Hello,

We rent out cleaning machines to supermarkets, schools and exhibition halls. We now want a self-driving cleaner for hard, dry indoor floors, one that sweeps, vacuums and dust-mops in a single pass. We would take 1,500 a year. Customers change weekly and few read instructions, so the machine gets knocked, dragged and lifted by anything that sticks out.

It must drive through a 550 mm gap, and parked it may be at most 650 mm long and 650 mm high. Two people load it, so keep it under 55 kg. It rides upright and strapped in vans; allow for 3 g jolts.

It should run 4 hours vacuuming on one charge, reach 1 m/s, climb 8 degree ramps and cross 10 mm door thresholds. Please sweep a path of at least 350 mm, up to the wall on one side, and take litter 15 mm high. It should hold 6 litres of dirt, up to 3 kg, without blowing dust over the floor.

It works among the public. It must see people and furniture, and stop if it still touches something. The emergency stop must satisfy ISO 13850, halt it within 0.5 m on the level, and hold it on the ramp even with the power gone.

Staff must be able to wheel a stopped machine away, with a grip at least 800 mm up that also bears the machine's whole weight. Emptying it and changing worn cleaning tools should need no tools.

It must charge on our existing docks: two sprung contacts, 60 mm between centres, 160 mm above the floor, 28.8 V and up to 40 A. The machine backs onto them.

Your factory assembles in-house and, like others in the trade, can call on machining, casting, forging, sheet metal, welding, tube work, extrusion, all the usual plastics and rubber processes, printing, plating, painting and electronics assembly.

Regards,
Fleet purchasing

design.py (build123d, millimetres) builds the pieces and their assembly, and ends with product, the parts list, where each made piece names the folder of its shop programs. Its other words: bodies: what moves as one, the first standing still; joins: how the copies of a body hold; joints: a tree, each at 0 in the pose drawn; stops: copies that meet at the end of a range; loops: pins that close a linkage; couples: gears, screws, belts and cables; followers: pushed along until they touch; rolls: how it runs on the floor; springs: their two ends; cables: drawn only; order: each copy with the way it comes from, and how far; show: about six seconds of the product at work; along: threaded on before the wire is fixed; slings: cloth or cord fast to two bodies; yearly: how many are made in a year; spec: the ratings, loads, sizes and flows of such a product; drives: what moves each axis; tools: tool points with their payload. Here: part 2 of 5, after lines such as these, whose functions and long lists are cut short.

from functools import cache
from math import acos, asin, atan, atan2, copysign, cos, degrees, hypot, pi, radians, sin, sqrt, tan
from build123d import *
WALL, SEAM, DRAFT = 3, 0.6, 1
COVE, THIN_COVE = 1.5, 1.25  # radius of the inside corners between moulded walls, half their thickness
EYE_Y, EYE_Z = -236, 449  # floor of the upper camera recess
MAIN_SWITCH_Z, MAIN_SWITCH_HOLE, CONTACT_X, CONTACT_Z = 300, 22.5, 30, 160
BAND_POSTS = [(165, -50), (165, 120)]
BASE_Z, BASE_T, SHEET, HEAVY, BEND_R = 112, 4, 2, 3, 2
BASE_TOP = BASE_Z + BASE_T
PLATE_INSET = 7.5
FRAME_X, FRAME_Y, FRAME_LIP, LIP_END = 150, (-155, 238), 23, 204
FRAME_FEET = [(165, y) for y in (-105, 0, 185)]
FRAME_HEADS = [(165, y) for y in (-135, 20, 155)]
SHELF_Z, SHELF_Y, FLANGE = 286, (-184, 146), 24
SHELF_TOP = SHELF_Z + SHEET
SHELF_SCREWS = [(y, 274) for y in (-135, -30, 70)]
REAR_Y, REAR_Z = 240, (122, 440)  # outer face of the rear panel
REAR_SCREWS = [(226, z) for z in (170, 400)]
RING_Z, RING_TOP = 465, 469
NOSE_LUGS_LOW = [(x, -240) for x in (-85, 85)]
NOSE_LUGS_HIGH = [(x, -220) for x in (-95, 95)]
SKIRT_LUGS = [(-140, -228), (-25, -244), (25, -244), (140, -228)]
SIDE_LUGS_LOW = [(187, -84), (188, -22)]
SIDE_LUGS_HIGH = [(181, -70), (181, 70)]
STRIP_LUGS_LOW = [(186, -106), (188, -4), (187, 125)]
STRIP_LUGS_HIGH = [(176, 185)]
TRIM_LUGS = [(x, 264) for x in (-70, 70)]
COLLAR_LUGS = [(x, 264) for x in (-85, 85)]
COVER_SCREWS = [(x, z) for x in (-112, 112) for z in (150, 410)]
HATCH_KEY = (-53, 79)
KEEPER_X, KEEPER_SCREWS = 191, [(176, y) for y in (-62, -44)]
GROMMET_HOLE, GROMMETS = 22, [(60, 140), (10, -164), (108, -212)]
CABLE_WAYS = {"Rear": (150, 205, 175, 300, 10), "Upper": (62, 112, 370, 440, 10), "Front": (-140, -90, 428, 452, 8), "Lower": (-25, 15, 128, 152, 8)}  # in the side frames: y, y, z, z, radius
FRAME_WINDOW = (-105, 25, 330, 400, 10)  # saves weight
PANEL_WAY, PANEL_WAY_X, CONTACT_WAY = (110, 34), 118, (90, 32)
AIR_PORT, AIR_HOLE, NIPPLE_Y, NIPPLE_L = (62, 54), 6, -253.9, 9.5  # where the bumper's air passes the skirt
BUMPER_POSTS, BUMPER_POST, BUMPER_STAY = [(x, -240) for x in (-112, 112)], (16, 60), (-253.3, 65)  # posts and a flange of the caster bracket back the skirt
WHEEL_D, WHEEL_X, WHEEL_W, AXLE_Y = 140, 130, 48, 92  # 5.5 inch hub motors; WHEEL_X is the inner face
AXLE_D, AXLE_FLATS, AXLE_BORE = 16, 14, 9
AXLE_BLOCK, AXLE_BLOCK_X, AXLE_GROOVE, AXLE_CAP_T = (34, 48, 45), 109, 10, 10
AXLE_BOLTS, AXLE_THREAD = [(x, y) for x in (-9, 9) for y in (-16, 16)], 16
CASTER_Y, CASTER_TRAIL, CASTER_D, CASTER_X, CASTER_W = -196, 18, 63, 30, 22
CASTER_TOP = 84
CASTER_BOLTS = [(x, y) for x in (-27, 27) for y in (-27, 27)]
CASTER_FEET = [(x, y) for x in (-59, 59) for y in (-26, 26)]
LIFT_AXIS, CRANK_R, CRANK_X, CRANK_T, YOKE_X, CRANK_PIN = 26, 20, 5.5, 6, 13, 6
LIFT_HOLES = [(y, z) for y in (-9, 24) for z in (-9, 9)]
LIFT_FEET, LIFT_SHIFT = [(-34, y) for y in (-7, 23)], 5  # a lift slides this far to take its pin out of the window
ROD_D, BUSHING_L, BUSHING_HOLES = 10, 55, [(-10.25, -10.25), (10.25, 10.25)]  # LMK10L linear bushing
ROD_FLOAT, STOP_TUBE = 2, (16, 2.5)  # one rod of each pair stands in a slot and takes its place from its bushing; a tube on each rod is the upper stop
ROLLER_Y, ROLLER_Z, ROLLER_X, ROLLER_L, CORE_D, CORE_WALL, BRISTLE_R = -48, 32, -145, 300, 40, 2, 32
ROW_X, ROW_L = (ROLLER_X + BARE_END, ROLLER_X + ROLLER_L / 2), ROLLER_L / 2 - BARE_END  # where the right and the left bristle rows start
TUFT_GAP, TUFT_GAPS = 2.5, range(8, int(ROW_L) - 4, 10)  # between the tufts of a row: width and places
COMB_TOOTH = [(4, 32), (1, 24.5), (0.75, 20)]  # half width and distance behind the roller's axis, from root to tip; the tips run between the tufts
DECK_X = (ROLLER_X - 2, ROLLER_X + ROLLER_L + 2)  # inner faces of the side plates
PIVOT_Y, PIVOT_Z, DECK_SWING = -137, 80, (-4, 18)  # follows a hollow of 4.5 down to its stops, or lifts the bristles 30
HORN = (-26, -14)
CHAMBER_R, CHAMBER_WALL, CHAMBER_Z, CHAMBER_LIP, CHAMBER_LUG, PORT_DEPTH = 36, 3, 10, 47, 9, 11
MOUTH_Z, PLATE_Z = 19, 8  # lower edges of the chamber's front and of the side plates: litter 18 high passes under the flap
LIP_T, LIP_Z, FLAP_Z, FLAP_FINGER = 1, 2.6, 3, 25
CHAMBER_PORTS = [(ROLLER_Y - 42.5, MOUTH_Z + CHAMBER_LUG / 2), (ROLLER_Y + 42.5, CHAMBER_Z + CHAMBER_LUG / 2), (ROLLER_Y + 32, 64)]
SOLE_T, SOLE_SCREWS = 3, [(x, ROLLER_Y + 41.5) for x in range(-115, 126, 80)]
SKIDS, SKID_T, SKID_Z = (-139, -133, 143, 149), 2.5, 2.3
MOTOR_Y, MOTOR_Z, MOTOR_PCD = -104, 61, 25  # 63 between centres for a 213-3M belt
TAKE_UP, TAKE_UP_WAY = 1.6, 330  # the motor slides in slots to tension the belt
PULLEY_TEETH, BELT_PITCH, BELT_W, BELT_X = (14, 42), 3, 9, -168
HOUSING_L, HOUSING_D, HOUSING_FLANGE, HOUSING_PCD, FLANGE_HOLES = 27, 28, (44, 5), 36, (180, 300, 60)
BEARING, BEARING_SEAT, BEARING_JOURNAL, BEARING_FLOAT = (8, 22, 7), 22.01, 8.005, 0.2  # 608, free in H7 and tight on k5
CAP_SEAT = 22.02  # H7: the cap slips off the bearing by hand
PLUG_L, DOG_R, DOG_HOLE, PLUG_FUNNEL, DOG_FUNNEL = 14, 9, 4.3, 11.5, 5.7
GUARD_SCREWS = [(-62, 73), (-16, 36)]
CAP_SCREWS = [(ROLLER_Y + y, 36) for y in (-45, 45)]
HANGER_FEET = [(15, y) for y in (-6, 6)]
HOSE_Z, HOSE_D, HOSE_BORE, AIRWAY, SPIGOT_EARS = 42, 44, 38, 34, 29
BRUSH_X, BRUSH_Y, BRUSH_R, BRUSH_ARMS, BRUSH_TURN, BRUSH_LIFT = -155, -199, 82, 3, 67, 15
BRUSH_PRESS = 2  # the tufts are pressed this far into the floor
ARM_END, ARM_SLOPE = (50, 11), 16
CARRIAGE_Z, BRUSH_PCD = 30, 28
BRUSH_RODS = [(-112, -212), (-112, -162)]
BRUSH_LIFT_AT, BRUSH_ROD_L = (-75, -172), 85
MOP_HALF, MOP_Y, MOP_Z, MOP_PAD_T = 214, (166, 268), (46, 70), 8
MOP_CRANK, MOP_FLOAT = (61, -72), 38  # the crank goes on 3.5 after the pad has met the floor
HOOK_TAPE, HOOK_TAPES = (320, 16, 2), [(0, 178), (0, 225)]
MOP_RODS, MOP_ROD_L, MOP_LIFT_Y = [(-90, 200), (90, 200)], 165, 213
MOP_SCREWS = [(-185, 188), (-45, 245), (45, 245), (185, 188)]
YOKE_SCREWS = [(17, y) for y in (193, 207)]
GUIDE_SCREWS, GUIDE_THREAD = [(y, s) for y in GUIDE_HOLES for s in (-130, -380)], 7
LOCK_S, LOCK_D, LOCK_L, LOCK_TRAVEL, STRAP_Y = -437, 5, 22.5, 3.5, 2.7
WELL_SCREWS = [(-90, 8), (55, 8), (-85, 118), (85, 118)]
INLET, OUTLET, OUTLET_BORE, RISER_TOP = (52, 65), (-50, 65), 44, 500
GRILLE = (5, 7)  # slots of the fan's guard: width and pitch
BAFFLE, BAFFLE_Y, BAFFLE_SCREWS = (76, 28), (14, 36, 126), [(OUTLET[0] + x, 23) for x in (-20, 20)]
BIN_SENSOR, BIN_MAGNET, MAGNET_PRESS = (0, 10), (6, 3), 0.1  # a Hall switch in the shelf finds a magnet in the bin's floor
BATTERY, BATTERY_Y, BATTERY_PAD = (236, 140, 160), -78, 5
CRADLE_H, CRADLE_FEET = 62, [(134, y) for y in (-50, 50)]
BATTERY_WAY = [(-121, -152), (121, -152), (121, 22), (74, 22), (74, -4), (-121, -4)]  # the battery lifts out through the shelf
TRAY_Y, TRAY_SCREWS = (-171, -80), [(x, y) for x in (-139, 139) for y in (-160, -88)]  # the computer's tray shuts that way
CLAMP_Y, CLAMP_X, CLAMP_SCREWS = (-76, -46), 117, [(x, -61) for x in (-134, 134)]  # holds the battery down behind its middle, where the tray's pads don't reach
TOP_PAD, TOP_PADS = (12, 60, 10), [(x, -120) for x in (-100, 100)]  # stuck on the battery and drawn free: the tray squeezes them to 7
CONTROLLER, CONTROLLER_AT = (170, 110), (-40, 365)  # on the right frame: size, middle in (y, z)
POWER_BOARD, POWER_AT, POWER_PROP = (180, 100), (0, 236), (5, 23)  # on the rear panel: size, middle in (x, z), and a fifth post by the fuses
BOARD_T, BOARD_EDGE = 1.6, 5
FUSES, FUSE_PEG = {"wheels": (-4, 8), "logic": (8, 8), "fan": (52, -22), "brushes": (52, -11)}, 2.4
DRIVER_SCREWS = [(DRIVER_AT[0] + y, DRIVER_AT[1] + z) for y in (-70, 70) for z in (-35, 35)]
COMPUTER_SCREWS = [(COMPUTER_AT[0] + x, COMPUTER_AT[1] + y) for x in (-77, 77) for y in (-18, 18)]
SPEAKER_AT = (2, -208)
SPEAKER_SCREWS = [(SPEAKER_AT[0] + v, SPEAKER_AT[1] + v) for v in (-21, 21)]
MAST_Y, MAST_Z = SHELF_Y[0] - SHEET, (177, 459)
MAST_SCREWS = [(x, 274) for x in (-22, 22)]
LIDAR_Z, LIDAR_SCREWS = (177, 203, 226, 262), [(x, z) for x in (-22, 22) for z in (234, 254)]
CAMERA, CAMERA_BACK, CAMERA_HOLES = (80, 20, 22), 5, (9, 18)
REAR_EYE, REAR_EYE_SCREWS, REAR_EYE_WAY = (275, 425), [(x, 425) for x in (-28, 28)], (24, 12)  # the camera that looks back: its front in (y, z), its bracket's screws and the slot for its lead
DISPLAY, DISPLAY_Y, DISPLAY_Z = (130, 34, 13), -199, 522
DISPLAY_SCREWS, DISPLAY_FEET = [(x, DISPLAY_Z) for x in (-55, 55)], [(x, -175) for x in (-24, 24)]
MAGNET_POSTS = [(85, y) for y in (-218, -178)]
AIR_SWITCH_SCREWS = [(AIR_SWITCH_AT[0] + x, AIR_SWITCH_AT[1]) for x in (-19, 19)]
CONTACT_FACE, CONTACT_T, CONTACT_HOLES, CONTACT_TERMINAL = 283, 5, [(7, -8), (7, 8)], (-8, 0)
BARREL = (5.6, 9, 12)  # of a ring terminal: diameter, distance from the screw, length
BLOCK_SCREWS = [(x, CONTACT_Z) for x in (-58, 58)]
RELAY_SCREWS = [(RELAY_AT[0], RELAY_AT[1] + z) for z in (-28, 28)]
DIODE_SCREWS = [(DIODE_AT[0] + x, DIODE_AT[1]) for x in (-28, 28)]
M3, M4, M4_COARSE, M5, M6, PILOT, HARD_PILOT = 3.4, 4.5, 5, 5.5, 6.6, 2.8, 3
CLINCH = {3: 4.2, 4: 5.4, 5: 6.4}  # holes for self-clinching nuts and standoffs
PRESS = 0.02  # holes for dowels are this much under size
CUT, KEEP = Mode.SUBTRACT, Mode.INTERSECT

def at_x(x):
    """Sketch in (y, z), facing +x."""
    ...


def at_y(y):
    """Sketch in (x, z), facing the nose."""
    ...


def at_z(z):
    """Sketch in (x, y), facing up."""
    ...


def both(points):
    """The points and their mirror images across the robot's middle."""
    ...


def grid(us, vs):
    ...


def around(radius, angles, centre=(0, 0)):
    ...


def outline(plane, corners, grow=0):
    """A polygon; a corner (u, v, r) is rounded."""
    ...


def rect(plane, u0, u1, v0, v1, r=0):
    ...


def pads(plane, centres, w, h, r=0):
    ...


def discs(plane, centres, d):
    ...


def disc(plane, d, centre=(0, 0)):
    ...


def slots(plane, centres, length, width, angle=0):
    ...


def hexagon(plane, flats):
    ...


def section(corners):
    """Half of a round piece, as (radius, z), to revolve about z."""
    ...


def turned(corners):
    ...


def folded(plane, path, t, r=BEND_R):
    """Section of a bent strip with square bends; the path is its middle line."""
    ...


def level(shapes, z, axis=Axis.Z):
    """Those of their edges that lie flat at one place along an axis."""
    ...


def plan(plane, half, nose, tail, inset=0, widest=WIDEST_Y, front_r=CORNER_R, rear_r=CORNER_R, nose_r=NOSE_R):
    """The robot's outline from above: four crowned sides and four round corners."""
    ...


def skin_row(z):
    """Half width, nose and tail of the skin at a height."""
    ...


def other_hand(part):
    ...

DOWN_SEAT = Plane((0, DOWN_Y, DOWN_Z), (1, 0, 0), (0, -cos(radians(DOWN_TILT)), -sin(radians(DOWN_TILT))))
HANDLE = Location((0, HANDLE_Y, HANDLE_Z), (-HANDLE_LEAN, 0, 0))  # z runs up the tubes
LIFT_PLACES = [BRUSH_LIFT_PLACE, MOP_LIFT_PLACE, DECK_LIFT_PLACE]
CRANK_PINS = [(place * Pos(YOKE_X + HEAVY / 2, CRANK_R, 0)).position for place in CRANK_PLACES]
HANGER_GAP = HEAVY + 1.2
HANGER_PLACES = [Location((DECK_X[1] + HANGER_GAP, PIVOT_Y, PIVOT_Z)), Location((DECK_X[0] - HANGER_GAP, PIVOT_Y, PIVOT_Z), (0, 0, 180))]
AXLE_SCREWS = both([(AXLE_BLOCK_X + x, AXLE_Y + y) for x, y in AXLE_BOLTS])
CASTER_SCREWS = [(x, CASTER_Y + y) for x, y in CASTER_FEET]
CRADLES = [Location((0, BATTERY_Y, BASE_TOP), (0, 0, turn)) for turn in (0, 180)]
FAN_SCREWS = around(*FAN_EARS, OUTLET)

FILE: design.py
INLET_SCREWS = [(INLET[0] + x, INLET[1]) for x in (-SPIGOT_EARS, SPIGOT_EARS)]


def seen_from_above(places, points):
    return [tuple((place * Pos(*point)).position)[:2] for place in places for point in points]


def on_guide(y, s):
    """Where a point of the handle's guide lies on the side frame."""
    return tuple((HANDLE * Pos(0, y, s)).position)[1:]


def bushing_screws(rods):
    return [(x + u, y + v) for x, y in rods for u, v in BUSHING_HOLES]


def board_holes(size, middle=(0, 0)):
    return grid(*[(m - s / 2 + BOARD_EDGE, m + s / 2 - BOARD_EDGE) for s, m in zip(size, middle)])


POWER_HOLES = board_holes(POWER_BOARD) + [POWER_PROP]


def make_base_plate():
    face = at_z(BASE_Z)
    with BuildPart() as plate:
        extrude(plan(face, *skin_row(BASE_Z), PLATE_INSET), BASE_T)
        for opening in (
            pads(face, both([(WHEEL_X + WHEEL_W / 2, AXLE_Y)]), WHEEL_W + 5, 128, 4),
            rect(face, INLET[0] - 29, INLET[0] + 29, 0, 116, 12),
            disc(face, 42, (BRUSH_X, BRUSH_Y)),
            pads(face, [(pin.X + 3, y) for pin, y in zip(CRANK_PINS, (CRANK_PINS[0].Y, MOP_RODS[0][1]))], 14, 36, 2),
            discs(face, BRUSH_RODS + MOP_RODS, ROD_D + 2),
            slots(face, [(OUTLET[0], OUTLET[1] + y) for y in (-16, 0, 16)], 56, 10),  # exhaust
            slots(face, [(SPEAKER_AT[0], SPEAKER_AT[1] + y) for y in (-12, 0, 12)], 32, 7),
            discs(face, GROMMETS, GROMMET_HOLE),
            discs(face, SPEAKER_SCREWS, 3),
            discs(face, AXLE_SCREWS + BUMPER_POSTS, M6),
            discs(face, both(FRAME_FEET) + CASTER_SCREWS, CLINCH[5]),
            discs(face, NOSE_LUGS_LOW + SKIRT_LUGS + both(SIDE_LUGS_LOW + STRIP_LUGS_LOW) + KEEPER_SCREWS + BAFFLE_SCREWS + MAGNET_POSTS + AIR_SWITCH_SCREWS + seen_from_above(CRADLES, CRADLE_FEET)
                  + bushing_screws(BRUSH_RODS + MOP_RODS) + seen_from_above(LIFT_PLACES, LIFT_FEET) + seen_from_above(HANGER_PLACES, HANGER_FEET), 4),
        ):
            extrude(opening, BASE_T, mode=CUT)
    return plate.part


def side_frame(mounts, size):
    middle, web = FRAME_X + SHEET / 2, at_x(FRAME_X)
    low, high = BASE_TOP + SHEET / 2, RING_Z - SHEET / 2
    with BuildPart() as frame:
        extrude(folded(at_y(FRAME_Y[1]), [(FRAME_X + FRAME_LIP, low), (middle, low), (middle, high), (FRAME_X + FRAME_LIP, high)], SHEET), FRAME_Y[1] - FRAME_Y[0])
        for z0, z1 in ((BASE_Z, BASE_TOP + 12), (RING_Z - 12, RING_TOP)):
            extrude(rect(web, LIP_END, FRAME_Y[1] + 5, z0, z1), FRAME_LIP, mode=CUT)
        extrude(rect(web, AXLE_Y - 68, AXLE_Y + 68, BASE_Z - 20, WHEEL_D + 5, 14), FRAME_LIP, mode=CUT)
        for opening in (
            *[rect(web, *way) for way in (*CABLE_WAYS.values(), FRAME_WINDOW)],
            discs(web, SHELF_SCREWS + REAR_SCREWS, M5),
            discs(web, [on_guide(*screw) for screw in GUIDE_SCREWS], M4),
            disc(web, 8, on_guide(0, LOCK_S)),
            discs(web, mounts, size),
        ):
            extrude(opening, SHEET, mode=CUT)
        extrude(discs(at_z(BASE_TOP), FRAME_FEET, M5), SHEET, mode=CUT)
        extrude(discs(at_z(BASE_TOP), [(-x, y) for x, y in seen_from_above(HANGER_PLACES[1:], HANGER_FEET)], M4), SHEET, mode=CUT)
        extrude(discs(at_z(RING_Z), FRAME_HEADS, CLINCH[5]), -SHEET, mode=CUT)
        extrude(discs(at_z(RING_Z), BAND_POSTS, M4), -SHEET, mode=CUT)
    return frame.part


def make_left_frame():
    return side_frame(DRIVER_SCREWS, CLINCH[4])


def make_right_frame():
    return other_hand(side_frame(board_holes(CONTROLLER, CONTROLLER_AT), CLINCH[3]))


def make_shelf():
    face, middle, edge, end = at_z(SHELF_Z), SHELF_Z + SHEET / 2, FRAME_X - SHEET / 2, 80
    with BuildPart() as shelf:
        extrude(folded(at_y(end), [(-edge, SHELF_TOP - FLANGE), (-edge, middle), (edge, middle), (edge, SHELF_TOP - FLANGE)], SHEET), end - SHELF_Y[0] - 12)
        extrude(folded(at_x(0), [(SHELF_Y[0] + SHEET / 2, SHELF_TOP - FLANGE), (SHELF_Y[0] + SHEET / 2, middle), (0, middle)], SHEET), 36, both=True)
        extrude(rect(face, -112, 112, end - 20, SHELF_Y[1], 8), SHEET)
        for opening in (
            disc(face, AIRWAY, INLET), disc(face, 8.4, BIN_SENSOR),
            *[slots(face, [(OUTLET[0], OUTLET[1] + y)], round(2 * sqrt((OUTLET_BORE / 2) ** 2 - y**2)), GRILLE[0]) for y in ((k - 2.5) * GRILLE[1] for k in range(6))],  # guards the fan
            outline(face, [(*corner, 4) for corner in BATTERY_WAY]),
            rect(face, -132, -110, -124, -96, 6),  # cable way
            discs(face, WELL_SCREWS + TRAY_SCREWS + FAN_SCREWS + CLAMP_SCREWS, CLINCH[4]),
            discs(face, INLET_SCREWS, CLINCH[3]),
        ):
            extrude(opening, SHEET, mode=CUT)
        extrude(discs(at_x(0), SHELF_SCREWS, CLINCH[5]), FRAME_X, both=True, mode=CUT)
        extrude(discs(at_y(SHELF_Y[0]), MAST_SCREWS, CLINCH[4]), -SHEET, mode=CUT)
    return shelf.part


def make_computer_tray():
    face, edge = at_z(SHELF_TOP), FRAME_X - SHEET - BEND_R
    with BuildPart() as tray:
        extrude(rect(face, -edge, edge, *TRAY_Y, 4), SHEET)
        extrude(rect(face, -edge - 10, -116, -124, -98, 6), SHEET, mode=CUT)  # cable way
        extrude(discs(face, TRAY_SCREWS, M4), SHEET, mode=CUT)
        extrude(discs(face, COMPUTER_SCREWS, CLINCH[4]), SHEET, mode=CUT)
    return tray.part


def make_battery_clamp():
    """Crosses the shelf's opening, sunk onto the battery."""
    top, low, (front, rear), end = SHELF_TOP + SHEET / 2, BASE_TOP + BATTERY_PAD + BATTERY[2] + SHEET / 2, CLAMP_Y, 145
    with BuildPart() as clamp:
        extrude(folded(at_y(rear), [(-end, top), (-CLAMP_X, top), (-CLAMP_X, low), (CLAMP_X, low), (CLAMP_X, top), (end, top)], SHEET), rear - front)
        extrude(discs(at_z(SHELF_TOP), CLAMP_SCREWS, M4), SHEET, mode=CUT)
    return clamp.part


def make_rear_panel():
    face, middle, edge = at_y(REAR_Y), REAR_Y - SHEET / 2, FRAME_X - SHEET / 2
    with BuildPart() as panel:
        extrude(folded(at_z(REAR_Z[0]), [(-edge, REAR_Y - FLANGE), (-edge, middle), (edge, middle), (edge, REAR_Y - FLANGE)], SHEET), REAR_Z[1] - REAR_Z[0])
        for opening in (
            slots(face, both([(PANEL_WAY_X, POWER_AT[1])]), *PANEL_WAY, 90), slots(face, [(0, CONTACT_Z)], *CONTACT_WAY), slots(face, [(0, 375)], 120, 50), slots(face, [(0, REAR_EYE[1])], *REAR_EYE_WAY),
            discs(face, COVER_SCREWS + BLOCK_SCREWS + RELAY_SCREWS + DIODE_SCREWS + REAR_EYE_SCREWS, CLINCH[4]),
            discs(face, [(POWER_AT[0] - u, POWER_AT[1] + v) for u, v in POWER_HOLES], CLINCH[3]),
        ):
            extrude(opening, SHEET, mode=CUT)
        extrude(discs(at_x(0), REAR_SCREWS, CLINCH[5]), FRAME_X, both=True, mode=CUT)
    return panel.part


def make_top_ring():
    face = at_z(RING_Z)
    with BuildPart() as ring:
        extrude(plan(face, *skin_row(RING_TOP), PLATE_INSET), RING_TOP - RING_Z)
        for opening in (
            rect(face, -FRAME_X - 1, FRAME_X + 1, -168, 232, 6),
            rect(face, -78, 78, -260, -226, 6),  # room for the camera recess
            discs(face, both(FRAME_HEADS), M5),
            discs(face, NOSE_LUGS_HIGH + both(SIDE_LUGS_HIGH + STRIP_LUGS_HIGH + BAND_POSTS) + TRIM_LUGS + COLLAR_LUGS, 4),
            discs(face, DISPLAY_FEET, M4),
        ):
            extrude(opening, RING_TOP - RING_Z, mode=CUT)
    return ring.part


CAMERA_PLACES = [(at_y(EYE_Y).location * Pos(0, EYE_Z, -CAMERA_BACK)), DOWN_SEAT.location * Pos(0, 0, -CAMERA_BACK)]
CAMERA_SCREWS = [tuple((place * Pos(0, 0, -depth)).position)[1:] for place in CAMERA_PLACES for depth in CAMERA_HOLES]
CHEEK_X = CAMERA[0] / 2
REAR_CAMERA_SCREWS = [(REAR_EYE[0] - depth, REAR_EYE[1]) for depth in CAMERA_HOLES]


def make_sensor_mast():
    face, middle, cheek, foot, tip = at_y(MAST_Y), MAST_Y + SHEET / 2, CHEEK_X + SHEET / 2, 396, -229
    with BuildPart() as mast:
        extrude(folded(at_z(foot), [(-cheek, tip), (-cheek, middle), (cheek, middle), (cheek, tip)], SHEET), MAST_Z[1] - foot)
        extrude(outline(at_x(0), [(tip, foot), (tip + 16, foot), (tip, foot + 16)]), 50, both=True, mode=CUT)
        extrude(rect(face, -34, 34, MAST_Z[0], foot + 10, 4), -SHEET)
        extrude(folded(at_x(0), [(middle, foot + 10), (middle, RING_Z - SHEET / 2), (MAST_Y + 18, RING_Z - SHEET / 2)], SHEET), 34, both=True)
        extrude(discs(at_z(RING_Z), DISPLAY_FEET, CLINCH[4]), -SHEET, mode=CUT)
        extrude(slots(face, [(0, 432)], 44, 26, 90), -SHEET, mode=CUT)
        extrude(slots(face, MAST_SCREWS, M4 + 2, M4, 90), -SHEET, mode=CUT)
        extrude(discs(face, LIDAR_SCREWS, M3), -SHEET, mode=CUT)
        extrude(discs(at_x(0), CAMERA_SCREWS, M3), 50, both=True, mode=CUT)
    return mast.part


def make_camera_bracket():
    """Holds the rear camera on the rear panel."""
    z, back, cheek, tip = REAR_EYE[1], REAR_Y + SHEET / 2, CHEEK_X + SHEET / 2, REAR_EYE[0] - 3
    with BuildPart() as bracket:
        extrude(folded(at_z(z - 12), [(-cheek, tip), (-cheek, back), (cheek, back), (cheek, tip)], SHEET), 24)
        extrude(slots(at_y(REAR_Y), [(0, z)], *REAR_EYE_WAY), -SHEET, mode=CUT)
        extrude(discs(at_y(REAR_Y), REAR_EYE_SCREWS, M4), -SHEET, mode=CUT)
        extrude(discs(at_x(0), REAR_CAMERA_SCREWS, M3), 50, both=True, mode=CUT)
    return bracket.part


def make_display_bracket():
    back, foot = DISPLAY_Y + SHEET / 2, RING_TOP + SHEET / 2
    with BuildPart() as bracket:
        extrude(folded(at_x(0), [(back, DISPLAY_Z + 12), (back, foot), (back + 30, foot)], SHEET), DISPLAY[0] / 2, both=True)
        extrude(discs(at_y(DISPLAY_Y), DISPLAY_SCREWS, M3), -SHEET, mode=CUT)
        extrude(slots(at_y(DISPLAY_Y), [(0, DISPLAY_Z - 8)], 70, 26), -SHEET, mode=CUT)
        extrude(discs(at_z(RING_TOP), DISPLAY_FEET, M4), SHEET, mode=CUT)
    return bracket.part


def make_battery_cradle():
    """Takes one end of the battery; the origin lies under the battery's middle."""
    side, end, foot, low = BATTERY[0] / 2 + 0.5 + SHEET / 2, BATTERY[1] / 2 + 0.5 + SHEET / 2, SHEET / 2, 8
    with BuildPart() as cradle:
        extrude(folded(at_y(0), [(side, CRADLE_H), (side, foot), (side + 23, foot)], SHEET), 60, both=True)
        extrude(folded(at_z(low), [(side - 22, -end), (side, -end), (side, end), (side - 22, end)], SHEET), CRADLE_H - low)
        extrude(discs(at_z(0), CRADLE_FEET, M4), SHEET, mode=CUT)
    return cradle.part


def make_battery_pad():
    with BuildPart() as pad:
        extrude(pads(at_z(0), [(0, 0)], BATTERY[0] - 6, BATTERY[1] - 10, 8), BATTERY_PAD)
    return pad.part


def make_top_pad():
    with BuildPart() as pad:
        extrude(pads(at_z(0), [(0, 0)], *TOP_PAD[:2], 4), TOP_PAD[2])
    return pad.part


def make_bumper_post():
    d, length = BUMPER_POST
    with BuildPart() as pillar:
        extrude(disc(at_z(0), d), length)
        extrude(disc(at_z(0), 6), AXLE_THREAD, mode=CUT)
    return pillar.part

def make_air_nipple():
    r = AIR_HOLE / 2 - 0.05
    return turned([(1, -3.4), (r, -3.4), (r, 0), (4.5, 0), (4.5, 1.5), (1.5, 1.5), (1.5, NIPPLE_L - 3), (1.9, NIPPLE_L - 3), (1.4, NIPPLE_L), (1, NIPPLE_L)])


def make_hatch_keeper():
    face, top = KEEPER_X - SHEET / 2, BASE_Z - SHEET / 2
    with BuildPart() as keeper:
        extrude(folded(at_y(HATCH_KEY[0]), [(face, HATCH_KEY[1] - 7), (face, top), (face - 22, top)], SHEET), 22, both=True)
        extrude(pads(at_x(KEEPER_X), [HATCH_KEY], 11, 2.2), -SHEET, mode=CUT)
        extrude(discs(at_z(BASE_Z), KEEPER_SCREWS, M4), -SHEET, mode=CUT)
    return keeper.part


def contact_block_body(inset):
    with BuildPart() as body:
        extrude(pads(at_y(REAR_Y), [(0, CONTACT_Z)], 102 - 2 * inset, 40 - 2 * inset, 6 - inset), REAR_Y - CONTACT_FACE + CONTACT_T + inset, taper=DRAFT)
        fillet(level(body, CONTACT_FACE - CONTACT_T - inset, Axis.Y), max(WALL - inset, COVE))
    return body.part


CONTACT_SCREWS, TERMINALS = (both([(CONTACT_X + x, CONTACT_Z + z) for x, z in holes]) for holes in (CONTACT_HOLES, [CONTACT_TERMINAL]))


def make_contact_block():
    with BuildPart() as block:
        add(contact_block_body(0))
        extrude(pads(at_y(REAR_Y), [(0, CONTACT_Z)], 130, 18, 5), -WALL)
        fillet(level(block.edges(Select.NEW), REAR_Y + WALL, Axis.Y), COVE)
        add(contact_block_body(WALL), mode=CUT)
        extrude(discs(at_y(REAR_Y), BLOCK_SCREWS, M4), -WALL, mode=CUT)
        extrude(discs(at_y(CONTACT_FACE), CONTACT_SCREWS, M4), CONTACT_T + WALL, mode=CUT)
        extrude(slots(at_y(CONTACT_FACE), [(x, z - 4) for x, z in TERMINALS], 19, 11, 90), CONTACT_T + WALL, mode=CUT)  # ring and barrel of the terminals lie on the copper
    return block.part


def make_charging_contact():
    with BuildPart() as contact:
        extrude(pads(at_z(0), [(0, 0)], 34, 30, 4), CONTACT_T)
        extrude(discs(at_z(0), CONTACT_HOLES + [CONTACT_TERMINAL], 4), CONTACT_T, mode=CUT)
    return contact.part


def make_ring_terminal():
    """Bent square: the barrel stands beside the screw."""
    d, reach, length = BARREL
    with BuildPart() as terminal:
        extrude(disc(at_z(0), 9.5), 1)
        extrude(slots(at_z(0), [(0, -reach / 2)], reach + d, d, 90), 1)
        extrude(disc(at_z(0), d, (0, -reach)), length)
        extrude(disc(at_z(0), 4.3), 1, mode=CUT)
    return terminal.part


def make_grommet():
    r = GROMMET_HOLE / 2
    return turned([(r - 2, -2.5), (r - 0.5, -2.5), (r + 0.8, -0.5), (r + 0.8, 0), (r, 0), (r, BASE_T), (r + 3, BASE_T), (r + 3, BASE_T + 2, 1), (r - 2, BASE_T + 2)])


def edge_trim(opening):
    """A rubber channel round an opening in a sheet that lies on z = 0; opening(z, grow) is its outline."""
    lining, lip, lip_t = 1, 1.5, 0.8
    with BuildPart() as trim:
        extrude(opening(0, 0), SHEET)
        extrude(opening(0, lip), -lip_t)
        extrude(opening(SHEET, lip), lip_t)
        extrude(opening(-lip_t, -lining), SHEET + 2 * lip_t, mode=CUT)
    return trim.part


def make_way_trim(y0, y1, z0, z1, r):
    return edge_trim(lambda z, grow: rect(at_z(z), y0 - grow, y1 + grow, z0 - grow, z1 + grow, r + grow))


def make_slot_trim(length, width):
    return edge_trim(lambda z, grow: slots(at_z(z), [(0, 0)], length + 2 * grow, width + 2 * grow))


def make_wire_saddle():
    """The cables run along x."""
    with BuildPart() as saddle:
        extrude(pads(at_z(0), [(0, 0)], 20, 20, 2), 1.5)
        extrude(rect(at_x(0), -10, 10, 0, 21, 1), 2, both=True)
        extrude(rect(at_x(0), -8.3, 8.3, 1.5, 19.3, 0.5), 2, both=True, mode=CUT)
        extrude(rect(at_x(0), -0.5, 0.5, 19, 22), 2, both=True, mode=CUT)
    return saddle.part


def board(size, holes, pegs=()):
    with BuildPart() as laminate:
        extrude(pads(at_z(0), [(0, 0)], *size), BOARD_T)
        extrude(discs(at_z(0), holes, 3.2), BOARD_T, mode=CUT)
        for peg in pegs:
            extrude(disc(at_z(0), FUSE_PEG, peg), BOARD_T, mode=CUT)
    return laminate.part


def make_controller_board():
    return board(CONTROLLER, board_holes(CONTROLLER))


def make_power_board():
    return board(POWER_BOARD, POWER_HOLES, FUSES.values())


# ---------------------------------------------------------------- wheels

def make_axle_block():
    length, width, height = AXLE_BLOCK
    with BuildPart() as block:
        extrude(pads(at_z(0), [(0, 0)], length, width), height)
        extrude(pads(at_z(0), [(0, 0)], length, AXLE_D + 0.2), AXLE_GROOVE, mode=CUT)
        extrude(discs(at_z(0), AXLE_BOLTS, 6), AXLE_THREAD, mode=CUT)
        extrude(discs(at_z(height), AXLE_BOLTS, 6), -AXLE_THREAD, mode=CUT)
    return block.part


def make_axle_cap():
    with BuildPart() as cap:
        extrude(pads(at_z(0), [(0, 0)], AXLE_BLOCK[0], AXLE_BLOCK[1], 4), AXLE_CAP_T)
        extrude(discs(at_z(0), AXLE_BOLTS, M6), AXLE_CAP_T, mode=CUT)
    return cap.part


def make_caster_bracket():
    seat, top, leg = CASTER_TOP + HEAVY / 2, BASE_Z - HEAVY / 2, 43
    stay, low = BUMPER_STAY[0] - CASTER_Y, BUMPER_STAY[1]
    with BuildPart() as bracket:
        extrude(folded(at_y(0), [(-68, top), (-leg, top), (-leg, seat), (leg, seat), (leg, top), (68, top)], HEAVY), 35, both=True)
        extrude(folded(at_x(0), [(0, seat), (stay, seat), (stay, low)], HEAVY), 30, both=True)
        extrude(discs(at_z(CASTER_TOP), CASTER_BOLTS, M5), HEAVY, mode=CUT)
        extrude(discs(at_z(BASE_Z), CASTER_FEET, M5), -HEAVY, mode=CUT)
    return bracket.part


def make_hub_stator():
    """Shaft, stator and brake of the hub motor; z runs outward from the wheel's inner face."""
    with BuildPart() as stator:
        revolve(section([(AXLE_BORE / 2, -46), (AXLE_D / 2 - 0.5, -46), (AXLE_D / 2, -45.5), (AXLE_D / 2, 9), (48, 9), (48, 35), (AXLE_D / 2, 35), (AXLE_D / 2, 40), (0, 40), (0, 10), (AXLE_BORE / 2, 10)]), Axis.Z)
        extrude(pads(at_z(-46), both([(AXLE_FLATS / 2 + 2, 0)]), 4, AXLE_D), 43, mode=CUT)
    return stator.part


def make_hub_rotor():
    bore, rim_r = AXLE_D / 2 + 0.05, WHEEL_D / 2 - 13
    with BuildPart() as rotor:
        revolve(section([(bore, 0), (22, 0), (25, 2), (rim_r, 2), (rim_r, WHEEL_W - 2), (30, WHEEL_W - 2), (26, WHEEL_W), (0, WHEEL_W), (0, 41), (bore, 41), (bore, 36), (49, 36), (49, 8), (bore, 8)]), Axis.Z)
        extrude(discs(at_z(WHEEL_W), around(45, range(0, 360, 60)), 6), -4, mode=CUT)
    return rotor.part


def make_tyre():
    rim_r = WHEEL_D / 2 - 13
    with BuildPart() as tyre:
        revolve(section([(rim_r, 0), (WHEEL_D / 2, 0, 3), (WHEEL_D / 2, WHEEL_W, 3), (rim_r, WHEEL_W)]), Axis.Z)
    return tyre.part


def make_caster_plate():
    with BuildPart() as plate:
        extrude(pads(at_z(CASTER_TOP), [(0, 0)], 68, 68, 6), -5)
        extrude(disc(at_z(CASTER_TOP - 5), 52), -5)
        extrude(disc(at_z(CASTER_TOP - 10), 12), -7)
        extrude(disc(at_z(CASTER_TOP - 17), 20), -2.5)
        extrude(discs(at_z(CASTER_TOP), CASTER_BOLTS, 5), -5, mode=CUT)
    return plate.part


def make_caster_fork():
    top, axle, half = CASTER_TOP - 10.05, (-CASTER_TRAIL, CASTER_D / 2), CASTER_W / 2
    with BuildPart() as fork:
        extrude(disc(at_z(top), 58), -6.9)
        extrude(pads(at_z(top - 3.9), [(0, -5)], 2 * (CASTER_X + half + 3), 46), -3)
        for x in (CASTER_X + half + 0.5, CASTER_X - half - 3, -CASTER_X + half + 0.5, -CASTER_X - half - 3):
            extrude(outline(at_x(x), [(-28, top - 5), (-28, axle[1] - 8, 8), (-9, axle[1] - 8, 8), (18, top - 12), (18, top - 5)]), 2.5)
        extrude(disc(at_x(0), 8, axle), CASTER_X + half + 3, both=True)
        extrude(disc(at_x(0), 16, axle), 6, both=True)
        extrude(disc(at_z(top), 12.1), -7, mode=CUT)
    return fork.part


def make_caster_wheel():
    half = CASTER_W / 2
    with BuildPart() as wheel:
        revolve(section([(4.05, -half), (CASTER_D / 2, -half, half - 0.5), (CASTER_D / 2, half, half - 0.5), (4.05, half)]), Axis.Z)
    return wheel.part


# ---------------------------------------------------------------- lifts

def make_lift_motor():
    """Worm gearmotor, size 370; its output points along +x."""
    with BuildPart() as case:
        extrude(rect(at_x(0), -15, 31, -16, 16, 3), -25)
        extrude(disc(at_y(31), 24.4, (-12.5, 0)), -41)
        extrude(disc(at_x(0), 6.1), -8, mode=CUT)
        extrude(discs(at_x(0), LIFT_HOLES, 3), -7, mode=CUT)
    return case.part


def make_lift_shaft():
    with BuildPart() as shaft:
        extrude(disc(at_x(-7.95), 5.98), 20)
        extrude(rect(at_x(2), -4, -2.5, -3, 3), 12, mode=CUT)
    return shaft.part


def make_lift_bracket():
    foot = SHEET / 2 - LIFT_AXIS
    with BuildPart() as bracket:
        extrude(folded(at_y(31), [(SHEET / 2, 16), (SHEET / 2, foot), (-41, foot)], SHEET), 46)
        extrude(disc(at_x(0), 9), SHEET, mode=CUT)
        extrude(discs(at_x(0), LIFT_HOLES, M3), SHEET, mode=CUT)
        extrude(discs(at_z(-LIFT_AXIS), LIFT_FEET, M4), SHEET, mode=CUT)
        extrude(slots(at_z(-LIFT_AXIS), [Vector(BRUSH_LIFT_AT) - Vector(CASTER_SCREWS[1]) + Vector(LIFT_SHIFT / 2, 0)], 9.6 + LIFT_SHIFT, 9.6), SHEET, mode=CUT)  # clears a nut of the caster
    return bracket.part


def make_crank():
    with BuildPart() as crank:
        extrude(slots(at_x(CRANK_X), [(CRANK_R / 2, 0)], CRANK_R + 14, 14), CRANK_T)
        with BuildSketch(at_x(CRANK_X)):  # takes the shaft's flat
            Circle(3.1)
            with Locations((-3.6, 0)):
                Rectangle(2, 6, mode=CUT)
        extrude(amount=CRANK_T, mode=CUT)
        extrude(disc(at_x(CRANK_X), CRANK_PIN - PRESS, (CRANK_R, 0)), CRANK_T, mode=CUT)
        extrude(disc(at_y(0), 3, (CRANK_X + CRANK_T / 2, 0)), 8, mode=CUT)
    return crank.part


def pin_window(plane, pin, front, rear, rise):
    """Its upper edge lies on a crank pin, which has room ahead, behind and below."""
    r = CRANK_PIN / 2
    return rect(plane, pin.Y - r - front, pin.Y + r + rear, pin.Z - r - rise, pin.Z + r, 2)


def make_bushing():
    with BuildPart() as bushing:
        extrude(pads(at_z(0), [(0, 0)], 30, 30, 4), 6)
        extrude(disc(at_z(0), 19), BUSHING_L)
        extrude(disc(at_z(0), ROD_D + 0.04), BUSHING_L, mode=CUT)
        extrude(discs(at_z(0), BUSHING_HOLES, M4), 6, mode=CUT)
    return bushing.part


def make_rod(length):
    with BuildPart() as rod:
        extrude(disc(at_z(0), ROD_D), length)
        chamfer(rod.edges().filter_by(GeomType.CIRCLE), 0.5)
        extrude(disc(at_z(0), 5), 12, mode=CUT)
        extrude(hexagon(at_z(length), 5), -4, mode=CUT)  # a key holds it against its screw
    return rod.part


BRUSH_STOP_L, MOP_STOP_L = BASE_Z - BUSHING_L - BRUSH_LIFT - CARRIAGE_Z - HEAVY, BASE_Z - MOP_Z[0]


def stop_tube(length):
    d, wall = STOP_TUBE
    return make_sleeve(d, d - 2 * wall, length)


def make_brush_stop():
    return stop_tube(BRUSH_STOP_L)


def make_mop_stop():
    return stop_tube(MOP_STOP_L)


# ---------------------------------------------------------------- side brush

BRUSH = Location((BRUSH_X, BRUSH_Y, 0), (0, 0, BRUSH_TURN))
ARM_ANGLES = [k * 360 / BRUSH_ARMS for k in range(BRUSH_ARMS)]
ARM_TIP = Plane((ARM_END[0], 0, ARM_END[1]), (0, 1, 0), (cos(radians(ARM_SLOPE)), 0, -sin(radians(ARM_SLOPE))))
ARM_T, HUB_Z, HUB_R, TUFT_D, TUFT_ROOT = 4.4, (15.5, 23.5), 17, 2.5, 10
BRUSH_SHAFT_Z = 18


def make_brush_carriage():
    pin, face = CRANK_PINS[0], at_z(CARRIAGE_Z)
    (x, front), (_, rear) = BRUSH_RODS
    with BuildPart() as carriage:
        extrude(folded(at_y(pin.Y), [(pin.X, pin.Z + 9), (pin.X, CARRIAGE_Z + HEAVY / 2), (x, CARRIAGE_Z + HEAVY / 2)], HEAVY), 14, both=True)
        extrude(outline(face, [(x + 10, front - 10, 6), (x + 10, rear + 10, 6), (x - 10, rear + 10, 6), (BRUSH_X - 20, BRUSH_Y + 17, 16), (BRUSH_X - 20, BRUSH_Y - 21, 19)]), HEAVY)
        extrude(disc(face, 16.2, (BRUSH_X, BRUSH_Y)), HEAVY, mode=CUT)
        extrude(discs(face, around(BRUSH_PCD / 2, (0, 120, 240), (BRUSH_X, BRUSH_Y)), M3), HEAVY, mode=CUT)
        extrude(disc(face, M5, BRUSH_RODS[0]), HEAVY, mode=CUT)
        extrude(slots(face, BRUSH_RODS[1:], M5 + ROD_FLOAT, M5, 90), HEAVY, mode=CUT)
        extrude(pin_window(at_x(pin.X), pin, 2.5, 2, BRUSH_LIFT + BRUSH_PRESS + 1), HEAVY, both=True, mode=CUT)
    return carriage.part


def make_brush_motor():
    with BuildPart() as case:
        revolve(section([(4.05, -2), (8, -2), (8, 0), (18, 0), (18, 30), (17.3, 30), (17.3, 62), (15, 62), (15, 73), (0, 73), (0, 6), (4.05, 6)]), Axis.Z)
        extrude(discs(at_z(0), around(BRUSH_PCD / 2, (0, 120, 240)), 3), 7, mode=CUT)
    return case.part


def make_brush_shaft():
    with BuildPart() as shaft:
        extrude(disc(at_z(BRUSH_SHAFT_Z), 8), CARRIAGE_Z + HEAVY + 5.95 - BRUSH_SHAFT_Z)
        extrude(rect(at_z(BRUSH_SHAFT_Z), 3.3, 5, -4, 4), 11, mode=CUT)
        extrude(disc(at_z(BRUSH_SHAFT_Z), 4), 10, mode=CUT)
    return shaft.part


def arm_line(rise):
    """The arm's middle line in (radius, z), raised square to itself."""
    slope = tan(radians(ARM_SLOPE))
    tip = ARM_TIP.from_local_coords((0, rise, 0))
    return [(HUB_R - 1.5, tip.Z + (tip.X - 27) * slope), (27, tip.Z + (tip.X - 27) * slope), (tip.X, tip.Z)]


def hub_moulding():
    low, high = HUB_Z
    with BuildPart() as hub:
        revolve(section([(M4 / 2, low), (6.4, low), (6.6, high - 2.5), (HUB_R - 2.6, high - 2.5), (HUB_R - 2.4, low), (HUB_R, low), (HUB_R, low + 2.2), (HUB_R - 0.3, high, 1.5),
                         (6.6, high), (6.5, high + 3), (M4 / 2, high + 3)]), Axis.Z)
        with BuildSketch(at_z(BRUSH_SHAFT_Z)):
            Circle(4.02)
            with Locations((4.32, 0)):
                Rectangle(2, 8, mode=CUT)
        extrude(amount=10, taper=-0.6, mode=CUT)
        for angle in ARM_ANGLES:
            extrude(outline(Plane.XZ.rotated((0, 0, angle)), arm_line(ARM_T / 2) + arm_line(-ARM_T / 2)[::-1]), 3.5, both=True)
    return hub.part


ARM_TIPS = [Plane(Rot(0, 0, angle) * ARM_TIP.location) for angle in ARM_ANGLES]


def make_brush_hub():
    with BuildPart() as hub:
        add(hub_moulding())
        for tip in ARM_TIPS:
            extrude(disc(tip, TUFT_D), -TUFT_ROOT, mode=CUT)
    return hub.part


def make_tuft():
    length = (BRUSH_R - ARM_END[0]) / cos(radians(ARM_SLOPE))
    with BuildPart() as tuft:
        extrude(disc(at_z(0.2), TUFT_D - 0.1), 1 - TUFT_ROOT)
        loft([pads(at_z(0.2), [(0, 0)], 4.5, 2.8, 1), pads(at_z(length / 2), [(0, -1.5)], 7, 2.6, 1), pads(at_z(length), [(0, -0.7)], 13, 2.2, 1)])
    return tuft.part


# ---------------------------------------------------------------- dust mop

def mop_plan(z, inset=0):
    front, rear = MOP_Y
    side = [(MOP_HALF, front, 14), (MOP_HALF, front + 36, 30), (MOP_HALF - 50, rear - 14, 70)]
    return outline(at_z(z), side + [(0, rear, 600)] + [(-x, *rest) for x, *rest in side[::-1]], -inset)


MOP_CARRIER_Z, EDGE_BREAK = MOP_Z[0] - HEAVY, 0.4
MOP_PAD_Z = MOP_CARRIER_Z - HOOK_TAPE[2] - MOP_PAD_T


def mop_body(inset):
    with BuildPart() as body:
        extrude(mop_plan(MOP_Z[0], inset), MOP_Z[1] - MOP_Z[0] - inset, taper=2)
        fillet(body.edges().group_by(Axis.Z)[-1], 3.5 - inset)
    return body.part


def make_mop_bar():
    low, high = MOP_Z
    with BuildPart() as bar:
        add(mop_body(0))
        add(mop_body(WALL), mode=CUT)
        extrude(discs(at_z(low), MOP_SCREWS, 7), high - low - 1, taper=-DRAFT)
        extrude(discs(at_z(low), MOP_SCREWS, PILOT), high - low - WALL, taper=0.5, mode=CUT)
        extrude(discs(at_z(high), MOP_RODS, STOP_TUBE[0] + 1), -WALL, mode=CUT)
        extrude(pads(at_z(high), [(0, MOP_RODS[0][1])], HEAVY + 2, 32, 1), -WALL, mode=CUT)
    return bar.part


def make_mop_carrier(edge_break=EDGE_BREAK):
    face = at_z(MOP_CARRIER_Z)
    with BuildPart() as carrier:
        extrude(mop_plan(MOP_CARRIER_Z, 1), HEAVY)
        if edge_break:  # the hand meets both edges when the pad is changed
            chamfer(carrier.edges().filter_by(Plane.XY), edge_break)
        for points, d in ((MOP_SCREWS, 3.9), (MOP_RODS[:1], M5), (YOKE_SCREWS, M4)):
            extrude(discs(face, points, d), HEAVY, mode=CUT)
        extrude(slots(face, MOP_RODS[1:], M5 + ROD_FLOAT, M5), HEAVY, mode=CUT)
    return carrier.part


def make_mop_pad():
    with BuildPart() as pad:
        extrude(mop_plan(MOP_PAD_Z, 4), MOP_PAD_T)
        extrude(discs(at_z(MOP_PAD_Z), MOP_SCREWS + MOP_RODS, 12), MOP_PAD_T, mode=CUT)
        extrude(slots(at_z(MOP_PAD_Z), [(YOKE_SCREWS[0][0], MOP_RODS[0][1])], 26, 12, 90), MOP_PAD_T, mode=CUT)
    return pad.part


def make_hook_tape():
    with BuildPart() as tape:
        extrude(pads(at_z(0), [(0, 0)], *HOOK_TAPE[:2]), -HOOK_TAPE[2])
    return tape.part


def make_mop_yoke():
    pin, foot = CRANK_PINS[1], MOP_Z[0] + HEAVY / 2
    with BuildPart() as yoke:
        extrude(folded(at_y(MOP_RODS[0][1]), [(0, pin.Z + 9), (0, foot), (25, foot)], HEAVY), 15, both=True)
        extrude(pin_window(at_x(0), pin, CRANK_R * (1 - cos(radians(MOP_CRANK[0]))) + 1, 4.5, MOP_FLOAT), HEAVY, both=True, mode=CUT)
        extrude(discs(at_z(MOP_Z[0]), YOKE_SCREWS, CLINCH[4]), HEAVY, mode=CUT)
    return yoke.part


# ---------------------------------------------------------------- brush deck

ROLLER, MOTOR, PIVOT = (ROLLER_Y, ROLLER_Z), (MOTOR_Y, MOTOR_Z), (PIVOT_Y, PIVOT_Z)
DRIVE_FACE, IDLE_FACE = DECK_X[0] - HEAVY, DECK_X[1] + HEAVY  # outer faces of the side plates
HOUSING_X = DRIVE_FACE - HOUSING_FLANGE[1]
HOUSING_SCREWS, MOTOR_SCREWS = around(HOUSING_PCD / 2, (90, 210, 330), ROLLER), around(MOTOR_PCD / 2, (90, 210, 330), MOTOR)
CHAMBER_BACK = ROLLER_Y + CHAMBER_R + CHAMBER_WALL
OUTLET_SCREWS = [(INLET[0] + x, HOSE_Z) for x in (-SPIGOT_EARS, SPIGOT_EARS)]
PITCH_R = [teeth * BELT_PITCH / (2 * pi) for teeth in PULLEY_TEETH]
PITCH_LINE = 0.38  # HTD 3M: the cords run this far outside the pulley


def along_x(x, centre):
    """Place of a round piece whose z runs to the robot's left."""
    return Location((x, *centre), (0, 90, 0))


def chamber_section(plane):
    inner, outer, top = CHAMBER_R, CHAMBER_R + CHAMBER_WALL, ROLLER_Z + CHAMBER_R
    lug, front_lug = CHAMBER_Z + CHAMBER_LUG, MOUTH_Z + CHAMBER_LUG
    corners = [(-CHAMBER_LIP, MOUTH_Z), (-inner, MOUTH_Z), (-inner, top, inner), (25.5, top), (25.5, top - 8), (inner, top - 12), (inner, CHAMBER_Z), (CHAMBER_LIP, CHAMBER_Z),
               (CHAMBER_LIP, lug), (outer, lug), (outer, top + CHAMBER_WALL, 2), (-outer, top + CHAMBER_WALL, outer), (-outer, front_lug), (-CHAMBER_LIP, front_lug)]
    return outline(plane, [(ROLLER_Y + y, *rest) for y, *rest in corners])


def make_brush_chamber():
    with BuildPart() as chamber:
        extrude(chamber_section(at_x(DECK_X[0])), DECK_X[1] - DECK_X[0])
        extrude(discs(at_x(DECK_X[0]), CHAMBER_PORTS, 4), PORT_DEPTH, mode=CUT)
        extrude(discs(at_x(DECK_X[1]), CHAMBER_PORTS, 4), -PORT_DEPTH, mode=CUT)
        extrude(discs(at_z(CHAMBER_Z), SOLE_SCREWS, 3), CHAMBER_LUG, mode=CUT)
        extrude(disc(at_y(CHAMBER_BACK), AIRWAY, (INLET[0], HOSE_Z)), 16, mode=CUT)
        extrude(discs(at_y(CHAMBER_BACK), OUTLET_SCREWS, 3), CHAMBER_WALL, mode=CUT)
    return chamber.part


def under_base(y):
    """The point of the deck that meets the base plate at y from the pivot, when the deck hangs on its stops."""
    point = Vector(y, BASE_Z - PIVOT_Z).rotate(Axis.Z, -DECK_SWING[0])
    return PIVOT_Y + point.X, PIVOT_Z + point.Y


PLATE_OUTLINE = [(ROLLER_Y - 52, PLATE_Z, 5), (ROLLER_Y + 45, PLATE_Z, 4), (ROLLER_Y + 53, PLATE_Z + 6, 4), (ROLLER_Y + 53, 56, 5), (ROLLER_Y + 38, 71, 5), (PIVOT_Y, PIVOT_Z + 15, 10),
                 (*under_base(HORN[1]), 2), (*under_base(HORN[0]), 2)]


def make_drive_plate():
    face = at_x(DRIVE_FACE)
    with BuildPart() as plate:
        extrude(outline(face, PLATE_OUTLINE + [(PIVOT_Y - 12, PIVOT_Z - 14, 11)]), HEAVY)
        for points, d in (([ROLLER], HOUSING_D + 0.2), ([PIVOT], 10), (CHAMBER_PORTS, M4), (HOUSING_SCREWS + GUARD_SCREWS, 3)):
            extrude(discs(face, points, d), HEAVY, mode=CUT)
        for points, d, run in (([MOTOR], 16.2, TAKE_UP), (MOTOR_SCREWS[:2], M3, TAKE_UP), (around(MOTOR_PCD / 4, [TAKE_UP_WAY], MOTOR), M3, MOTOR_PCD / 2 + TAKE_UP)):
            extrude(slots(face, points, d + run, d, TAKE_UP_WAY), HEAVY, mode=CUT)
    return plate.part


def make_lever_plate():
    """Its nose reaches under the crank pin."""
    face, tip, top = at_x(DECK_X[1]), CRANK_PINS[2].Y - 10, CRANK_PINS[2].Z - CRANK_PIN / 2
    with BuildPart() as plate:
        extrude(outline(face, PLATE_OUTLINE + [(PIVOT_Y - 26, top, 4), (tip, top, 2), (tip, top - 12, 4), (PIVOT_Y - 5, PIVOT_Z - 18, 20)]), HEAVY)
        extrude(disc(face, 2 * BRISTLE_R + 4, ROLLER), HEAVY, mode=CUT)  # the roller comes out here
        extrude(pads(face, [(ROLLER_Y, 0)], 54, 26), HEAVY, mode=CUT)
        for points, d in (([PIVOT], 10), (CHAMBER_PORTS, M4), (CAP_SCREWS, CLINCH[4])):
            extrude(discs(face, points, d), HEAVY, mode=CUT)
    return plate.part


def make_sole_plate():
    """Behind the roller: its teeth comb hair off the bristles, and its skids carry the deck."""
    low, rear, root = CHAMBER_Z - SOLE_T, CHAMBER_LIP - 0.2, COMB_TOOTH[0][1]
    tooth = [(-half, y) for half, y in COMB_TOOTH] + COMB_TOOTH[::-1]
    comb = [(start + gap + TUFT_GAP / 2 + x, y) for start in ROW_X for gap in TUFT_GAPS for x, y in tooth]
    corners = [(DECK_X[0] + 1, rear), (DECK_X[0] + 1, root), *comb, (DECK_X[1] - 1, root), (DECK_X[1] - 1, rear)]
    skid = [(root, low), (root + 6, SKID_Z), (rear - 6, SKID_Z), (rear, low)]
    with BuildPart() as sole:
        extrude(outline(at_z(low), [(x, ROLLER_Y + y) for x, y in corners]), SOLE_T)
        for x in SKIDS:
            extrude(outline(at_x(x), [(ROLLER_Y + y, z) for y, z in skid]), SKID_T / 2, both=True)
        with Locations(*on(at_z(low), SOLE_SCREWS, -1)):
            CounterSinkHole(M3 / 2, SUNK_HEAD[0] / 2, SOLE_T, 90)
    return sole.part


def make_sealing_lip():
    with BuildPart() as lip:
        extrude(rect(at_y(ROLLER_Y + CHAMBER_LIP), DECK_X[0] + 1, DECK_X[1] - 1, LIP_Z, CHAMBER_Z + CHAMBER_LUG, 1), -LIP_T)
    return lip.part


def make_front_flap():
    """Keeps the suction at the floor; litter pushes its fingers aside."""
    face, middle = at_y(ROLLER_Y - CHAMBER_LIP), sum(DECK_X) / 2
    with BuildPart() as flap:
        extrude(rect(face, DECK_X[0] + 1, DECK_X[1] - 1, FLAP_Z, MOUTH_Z + CHAMBER_LUG, 1), LIP_T)
        extrude(slots(face, [(middle + k * FLAP_FINGER, FLAP_Z) for k in range(-5, 6)], 2 * (MOUTH_Z - FLAP_Z), 3, 90), LIP_T, mode=CUT)
    return flap.part


def make_deck_hanger():
    top = BASE_Z - PIVOT_Z - HEAVY / 2
    with BuildPart() as hanger:
        extrude(folded(at_y(0), [(HEAVY / 2, -9), (HEAVY / 2, top), (22, top)], HEAVY), 12, both=True)
        extrude(disc(at_x(0), 5.2), HEAVY, mode=CUT)
        extrude(discs(at_z(top), HANGER_FEET, M4), HEAVY, both=True, mode=CUT)
    return hanger.part


PIVOT_SLEEVE = dict(d=7.95, length=HANGER_GAP + 0.3, flange=13, flange_t=1.5, bore=5.2)


def collared(d, length, flange, flange_t, bore, lead=0.3):
    """A bush that stands on its flange."""
    with BuildPart() as bush:
        revolve(section([(bore / 2, 0), (flange / 2, 0), (flange / 2, flange_t), (d / 2, flange_t), (d / 2, flange_t + length - lead), (d / 2 - lead, flange_t + length), (bore / 2, flange_t + length)]), Axis.Z)
    return bush.part


def make_pivot_sleeve():
    return collared(**PIVOT_SLEEVE)


def make_pivot_bush():
    return collared(10, 3, 15, 1, 8.02)


def make_bearing_housing():
    _, outside, width = BEARING
    flange, thick = HOUSING_FLANGE
    seat, body, lead, waist, depth = BEARING_SEAT / 2, HOUSING_D / 2, 0.5, outside / 2 - 1.5, width + BEARING_FLOAT / 2
    with BuildPart() as housing:
        revolve(section([(seat + lead, 0), (flange / 2, 0), (flange / 2, thick), (body, thick), (body, HOUSING_L - lead), (body - lead, HOUSING_L), (seat + lead, HOUSING_L), (seat, HOUSING_L - lead),
                         (seat, HOUSING_L - depth), (waist, HOUSING_L - depth), (waist, depth), (seat, depth), (seat, lead)]), Axis.Z)
        extrude(discs(at_z(0), around(HOUSING_PCD / 2, FLANGE_HOLES), M3), thick, mode=CUT)
    return housing.part


SHAFT = dict(d=BEARING_JOURNAL, tail=48, end=7.98, shoulder=(11, 1), disc=(28, 5), pilot=(7.9, 14), cone=(2, 5), lead=1.5, flat=3.5, flat_l=8)  # z = 0 at the inner bearing


def make_drive_shaft():
    r, tail, (shoulder, rise), (disc_d, thick), (pilot, reach) = SHAFT["d"] / 2, SHAFT["tail"], SHAFT["shoulder"], SHAFT["disc"], SHAFT["pilot"]
    face, end, lead, (tip, cone) = rise + thick, SHAFT["end"] / 2, SHAFT["lead"], SHAFT["cone"]
    with BuildPart() as shaft:
        revolve(section([(0, -tail), (end - 0.5, -tail), (end, 0.5 - tail), (end, -HOUSING_L - 1), (r, -HOUSING_L), (r, 0), (shoulder / 2, 0), (shoulder / 2, rise), (disc_d / 2, rise),
                         (disc_d / 2, face - lead), (disc_d / 2 - lead, face), (pilot / 2, face), (pilot / 2, face + reach - cone), (tip / 2, face + reach), (0, face + reach)]), Axis.Z)
        extrude(discs(at_z(rise), [(0, DOG_R), (0, -DOG_R)], 4 - PRESS), thick, mode=CUT)
        extrude(rect(at_z(-tail), -r, -SHAFT["flat"], -r, r), SHAFT["flat_l"], mode=CUT)
    return shaft.part


def make_roller_core():
    with BuildPart() as core:
        extrude(disc(at_z(0), CORE_D), ROLLER_L)
        extrude(disc(at_z(0), CORE_D - 2 * CORE_WALL), ROLLER_L, mode=CUT)
    return core.part


PLUG_D = CORE_D - 2 * CORE_WALL - 0.15  # bonded


def make_roller_plug():
    with BuildPart() as plug:
        extrude(disc(at_z(0), PLUG_D), PLUG_L)
        chamfer(plug.edges().group_by(Axis.Z)[-1], 1)
        with Locations(FLIP):
            CounterSinkHole((BEARING[0] - PRESS) / 2, PLUG_FUNNEL / 2, PLUG_L, 90)
            with Locations((0, DOG_R), (0, -DOG_R)):
                CounterSinkHole(DOG_HOLE / 2, DOG_FUNNEL / 2, PLUG_L, 90)
    return plug.part


def make_bristle_row(hand):
    """Half a row of tufts on its backing strip; two hands make the V."""
    root = CORE_D / 2 + 0.05
    with BuildPart() as row:
        add(Solid.extrude_linear_with_rotation(rect(at_z(0), root, BRISTLE_R - 0.1, -1.5, 1.5).face(), (0, 0, 0), (0, 0, ROW_L), hand * 90))
        for z in TUFT_GAPS:
            revolve(rect(Plane.XZ, root + 2.5, BRISTLE_R + 1, z, z + TUFT_GAP), Axis.Z, mode=CUT)
    return row.part


def make_bearing_ring(inner):
    bore, outside, width = BEARING
    with BuildPart() as ring:
        revolve(rect(Plane.XZ, *((bore / 2, 6.25) if inner else (6.3, outside / 2)), 0, width), Axis.Z)
    return ring.part

def end_cap(bore, draft=0):
    """Carries the roller's free end; z runs outward from the side plate."""
    _, outside, width = BEARING
    seat, shoulder, ears = bore / 2, outside / 2 - 2, [(y - ROLLER_Y, z - ROLLER_Z) for y, z in CAP_SCREWS]
    with BuildPart() as cap:
        with BuildSketch():
            Circle(38)
            with Locations((0, ears[0][1])):
                SlotOverall(2 * ears[1][0] + 14, 14)
            with Locations((0, PLATE_Z - ROLLER_Z - 20)):
                Rectangle(80, 40, mode=CUT)
        extrude(amount=WALL)
        extrude(disc(at_z(WALL), outside + 6.4), width + 2.5, taper=DRAFT)
        revolve(section([(0, 0), (seat + 0.5, 0), (seat, 0.8), (seat - width * tan(radians(draft)), width + 1), (shoulder, width + 1), (shoulder, width + 2.5), (0, width + 2.5)]), Axis.Z, mode=CUT)
        extrude(discs(at_z(0), ears, M4), WALL, mode=CUT)
    return cap.part


def make_end_cap():
    return end_cap(CAP_SEAT)


def belt_line(plane, small, large):
    """The outline that wraps a circle at the motor and one at the roller."""
    run = Vector(ROLLER) - Vector(MOTOR)
    heading, spread = degrees(atan2(run.Y, run.X)), degrees(acos((small - large) / run.length))
    a, tip, d = around(small, (heading + spread, heading + 180, heading - spread), MOTOR)
    b, tail, c = around(large, (heading + spread, heading, heading - spread), ROLLER)
    with BuildSketch(plane) as sketch:
        with BuildLine():
            ThreePointArc(a, tip, d)
            Line(d, c)
            ThreePointArc(c, tail, b)
            Line(b, a)
        make_face()
    return sketch.sketch


def make_belt():
    with BuildPart() as belt:
        extrude(belt_line(at_x(BELT_X), *(r + 0.9 for r in PITCH_R)), BELT_W)
        extrude(belt_line(at_x(BELT_X), *(r - PITCH_LINE + 0.02 for r in PITCH_R)), BELT_W, mode=CUT)
    return belt.part


def make_pulley(large):
    """HTD 3M pulley; z = 0 is the middle of the belt, the set screw lies toward -x."""
    teeth, r, half = PULLEY_TEETH[large], PITCH_R[large] - PITCH_LINE, BELT_W / 2 + 1
    hub, bore, way = (20, BEARING[0] + 0.03, -1) if large else (16, 5, 1)
    with BuildPart() as pulley:
        with BuildSketch(at_z(-half)):
            Circle(r)
            with PolarLocations(r - 0.3, teeth):
                Circle(0.92, mode=CUT)
        extrude(amount=2 * half)
        extrude(disc(at_z(way * half), hub), way * 7 if large else 6)
        if not large:
            extrude(disc(at_z(-half), hub), -1)
        extrude(disc(at_z(0), bore), 15, both=True, mode=CUT)
        extrude(disc(at_x(0), 3, (0, way * (half + 3))), -hub, mode=CUT)
    return pulley.part


GUARD_H, GUARD_WALL = 30, 2.2


def guard_body(inset):
    with BuildPart() as body:
        extrude(belt_line(at_x(DRIVE_FACE), 18.6 - inset, 26 - inset), inset - GUARD_H, taper=DRAFT)
        fillet(level(body, DRIVE_FACE - GUARD_H + inset, Axis.X), THIN_COVE + GUARD_WALL - inset)
    return body.part


def make_belt_guard():
    with BuildPart() as guard:
        add(guard_body(0))
        extrude(discs(at_x(DRIVE_FACE), GUARD_SCREWS, 9), -WALL)
        for screw, inside in zip(GUARD_SCREWS, ((-69, 60), (-26, 34.5))):
            run = Vector(screw) - Vector(inside)
            extrude(slots(at_x(DRIVE_FACE), [tuple(Vector(inside) + run / 2)[:2]], run.length + 8, 8, degrees(atan2(run.Y, run.X))), -WALL)
        add(guard_body(GUARD_WALL), mode=CUT)
        extrude(discs(at_x(DRIVE_FACE), GUARD_SCREWS, M3), -WALL, mode=CUT)
    return guard.part


def make_roller_motor():
    with BuildPart() as case:
        revolve(section([(2.55, -2), (8, -2), (8, 0), (21, 0), (21, 60), (19, 60), (19, 76, 2), (0, 76), (0, 58), (17, 58), (17, 8), (2.55, 8)]), Axis.Z)
        extrude(discs(at_z(0), around(MOTOR_PCD / 2, FLANGE_HOLES), 3), 6.5, mode=CUT)
    return case.part


def make_roller_rotor():
    with BuildPart() as rotor:
        revolve(section([(0, -24), (2.5, -24), (2.5, 8.5), (13, 8.5), (13, 57.5), (0, 57.5)]), Axis.Z)
        extrude(rect(at_z(-24), -3, -2, -3, 3), 21, mode=CUT)
    return rotor.part
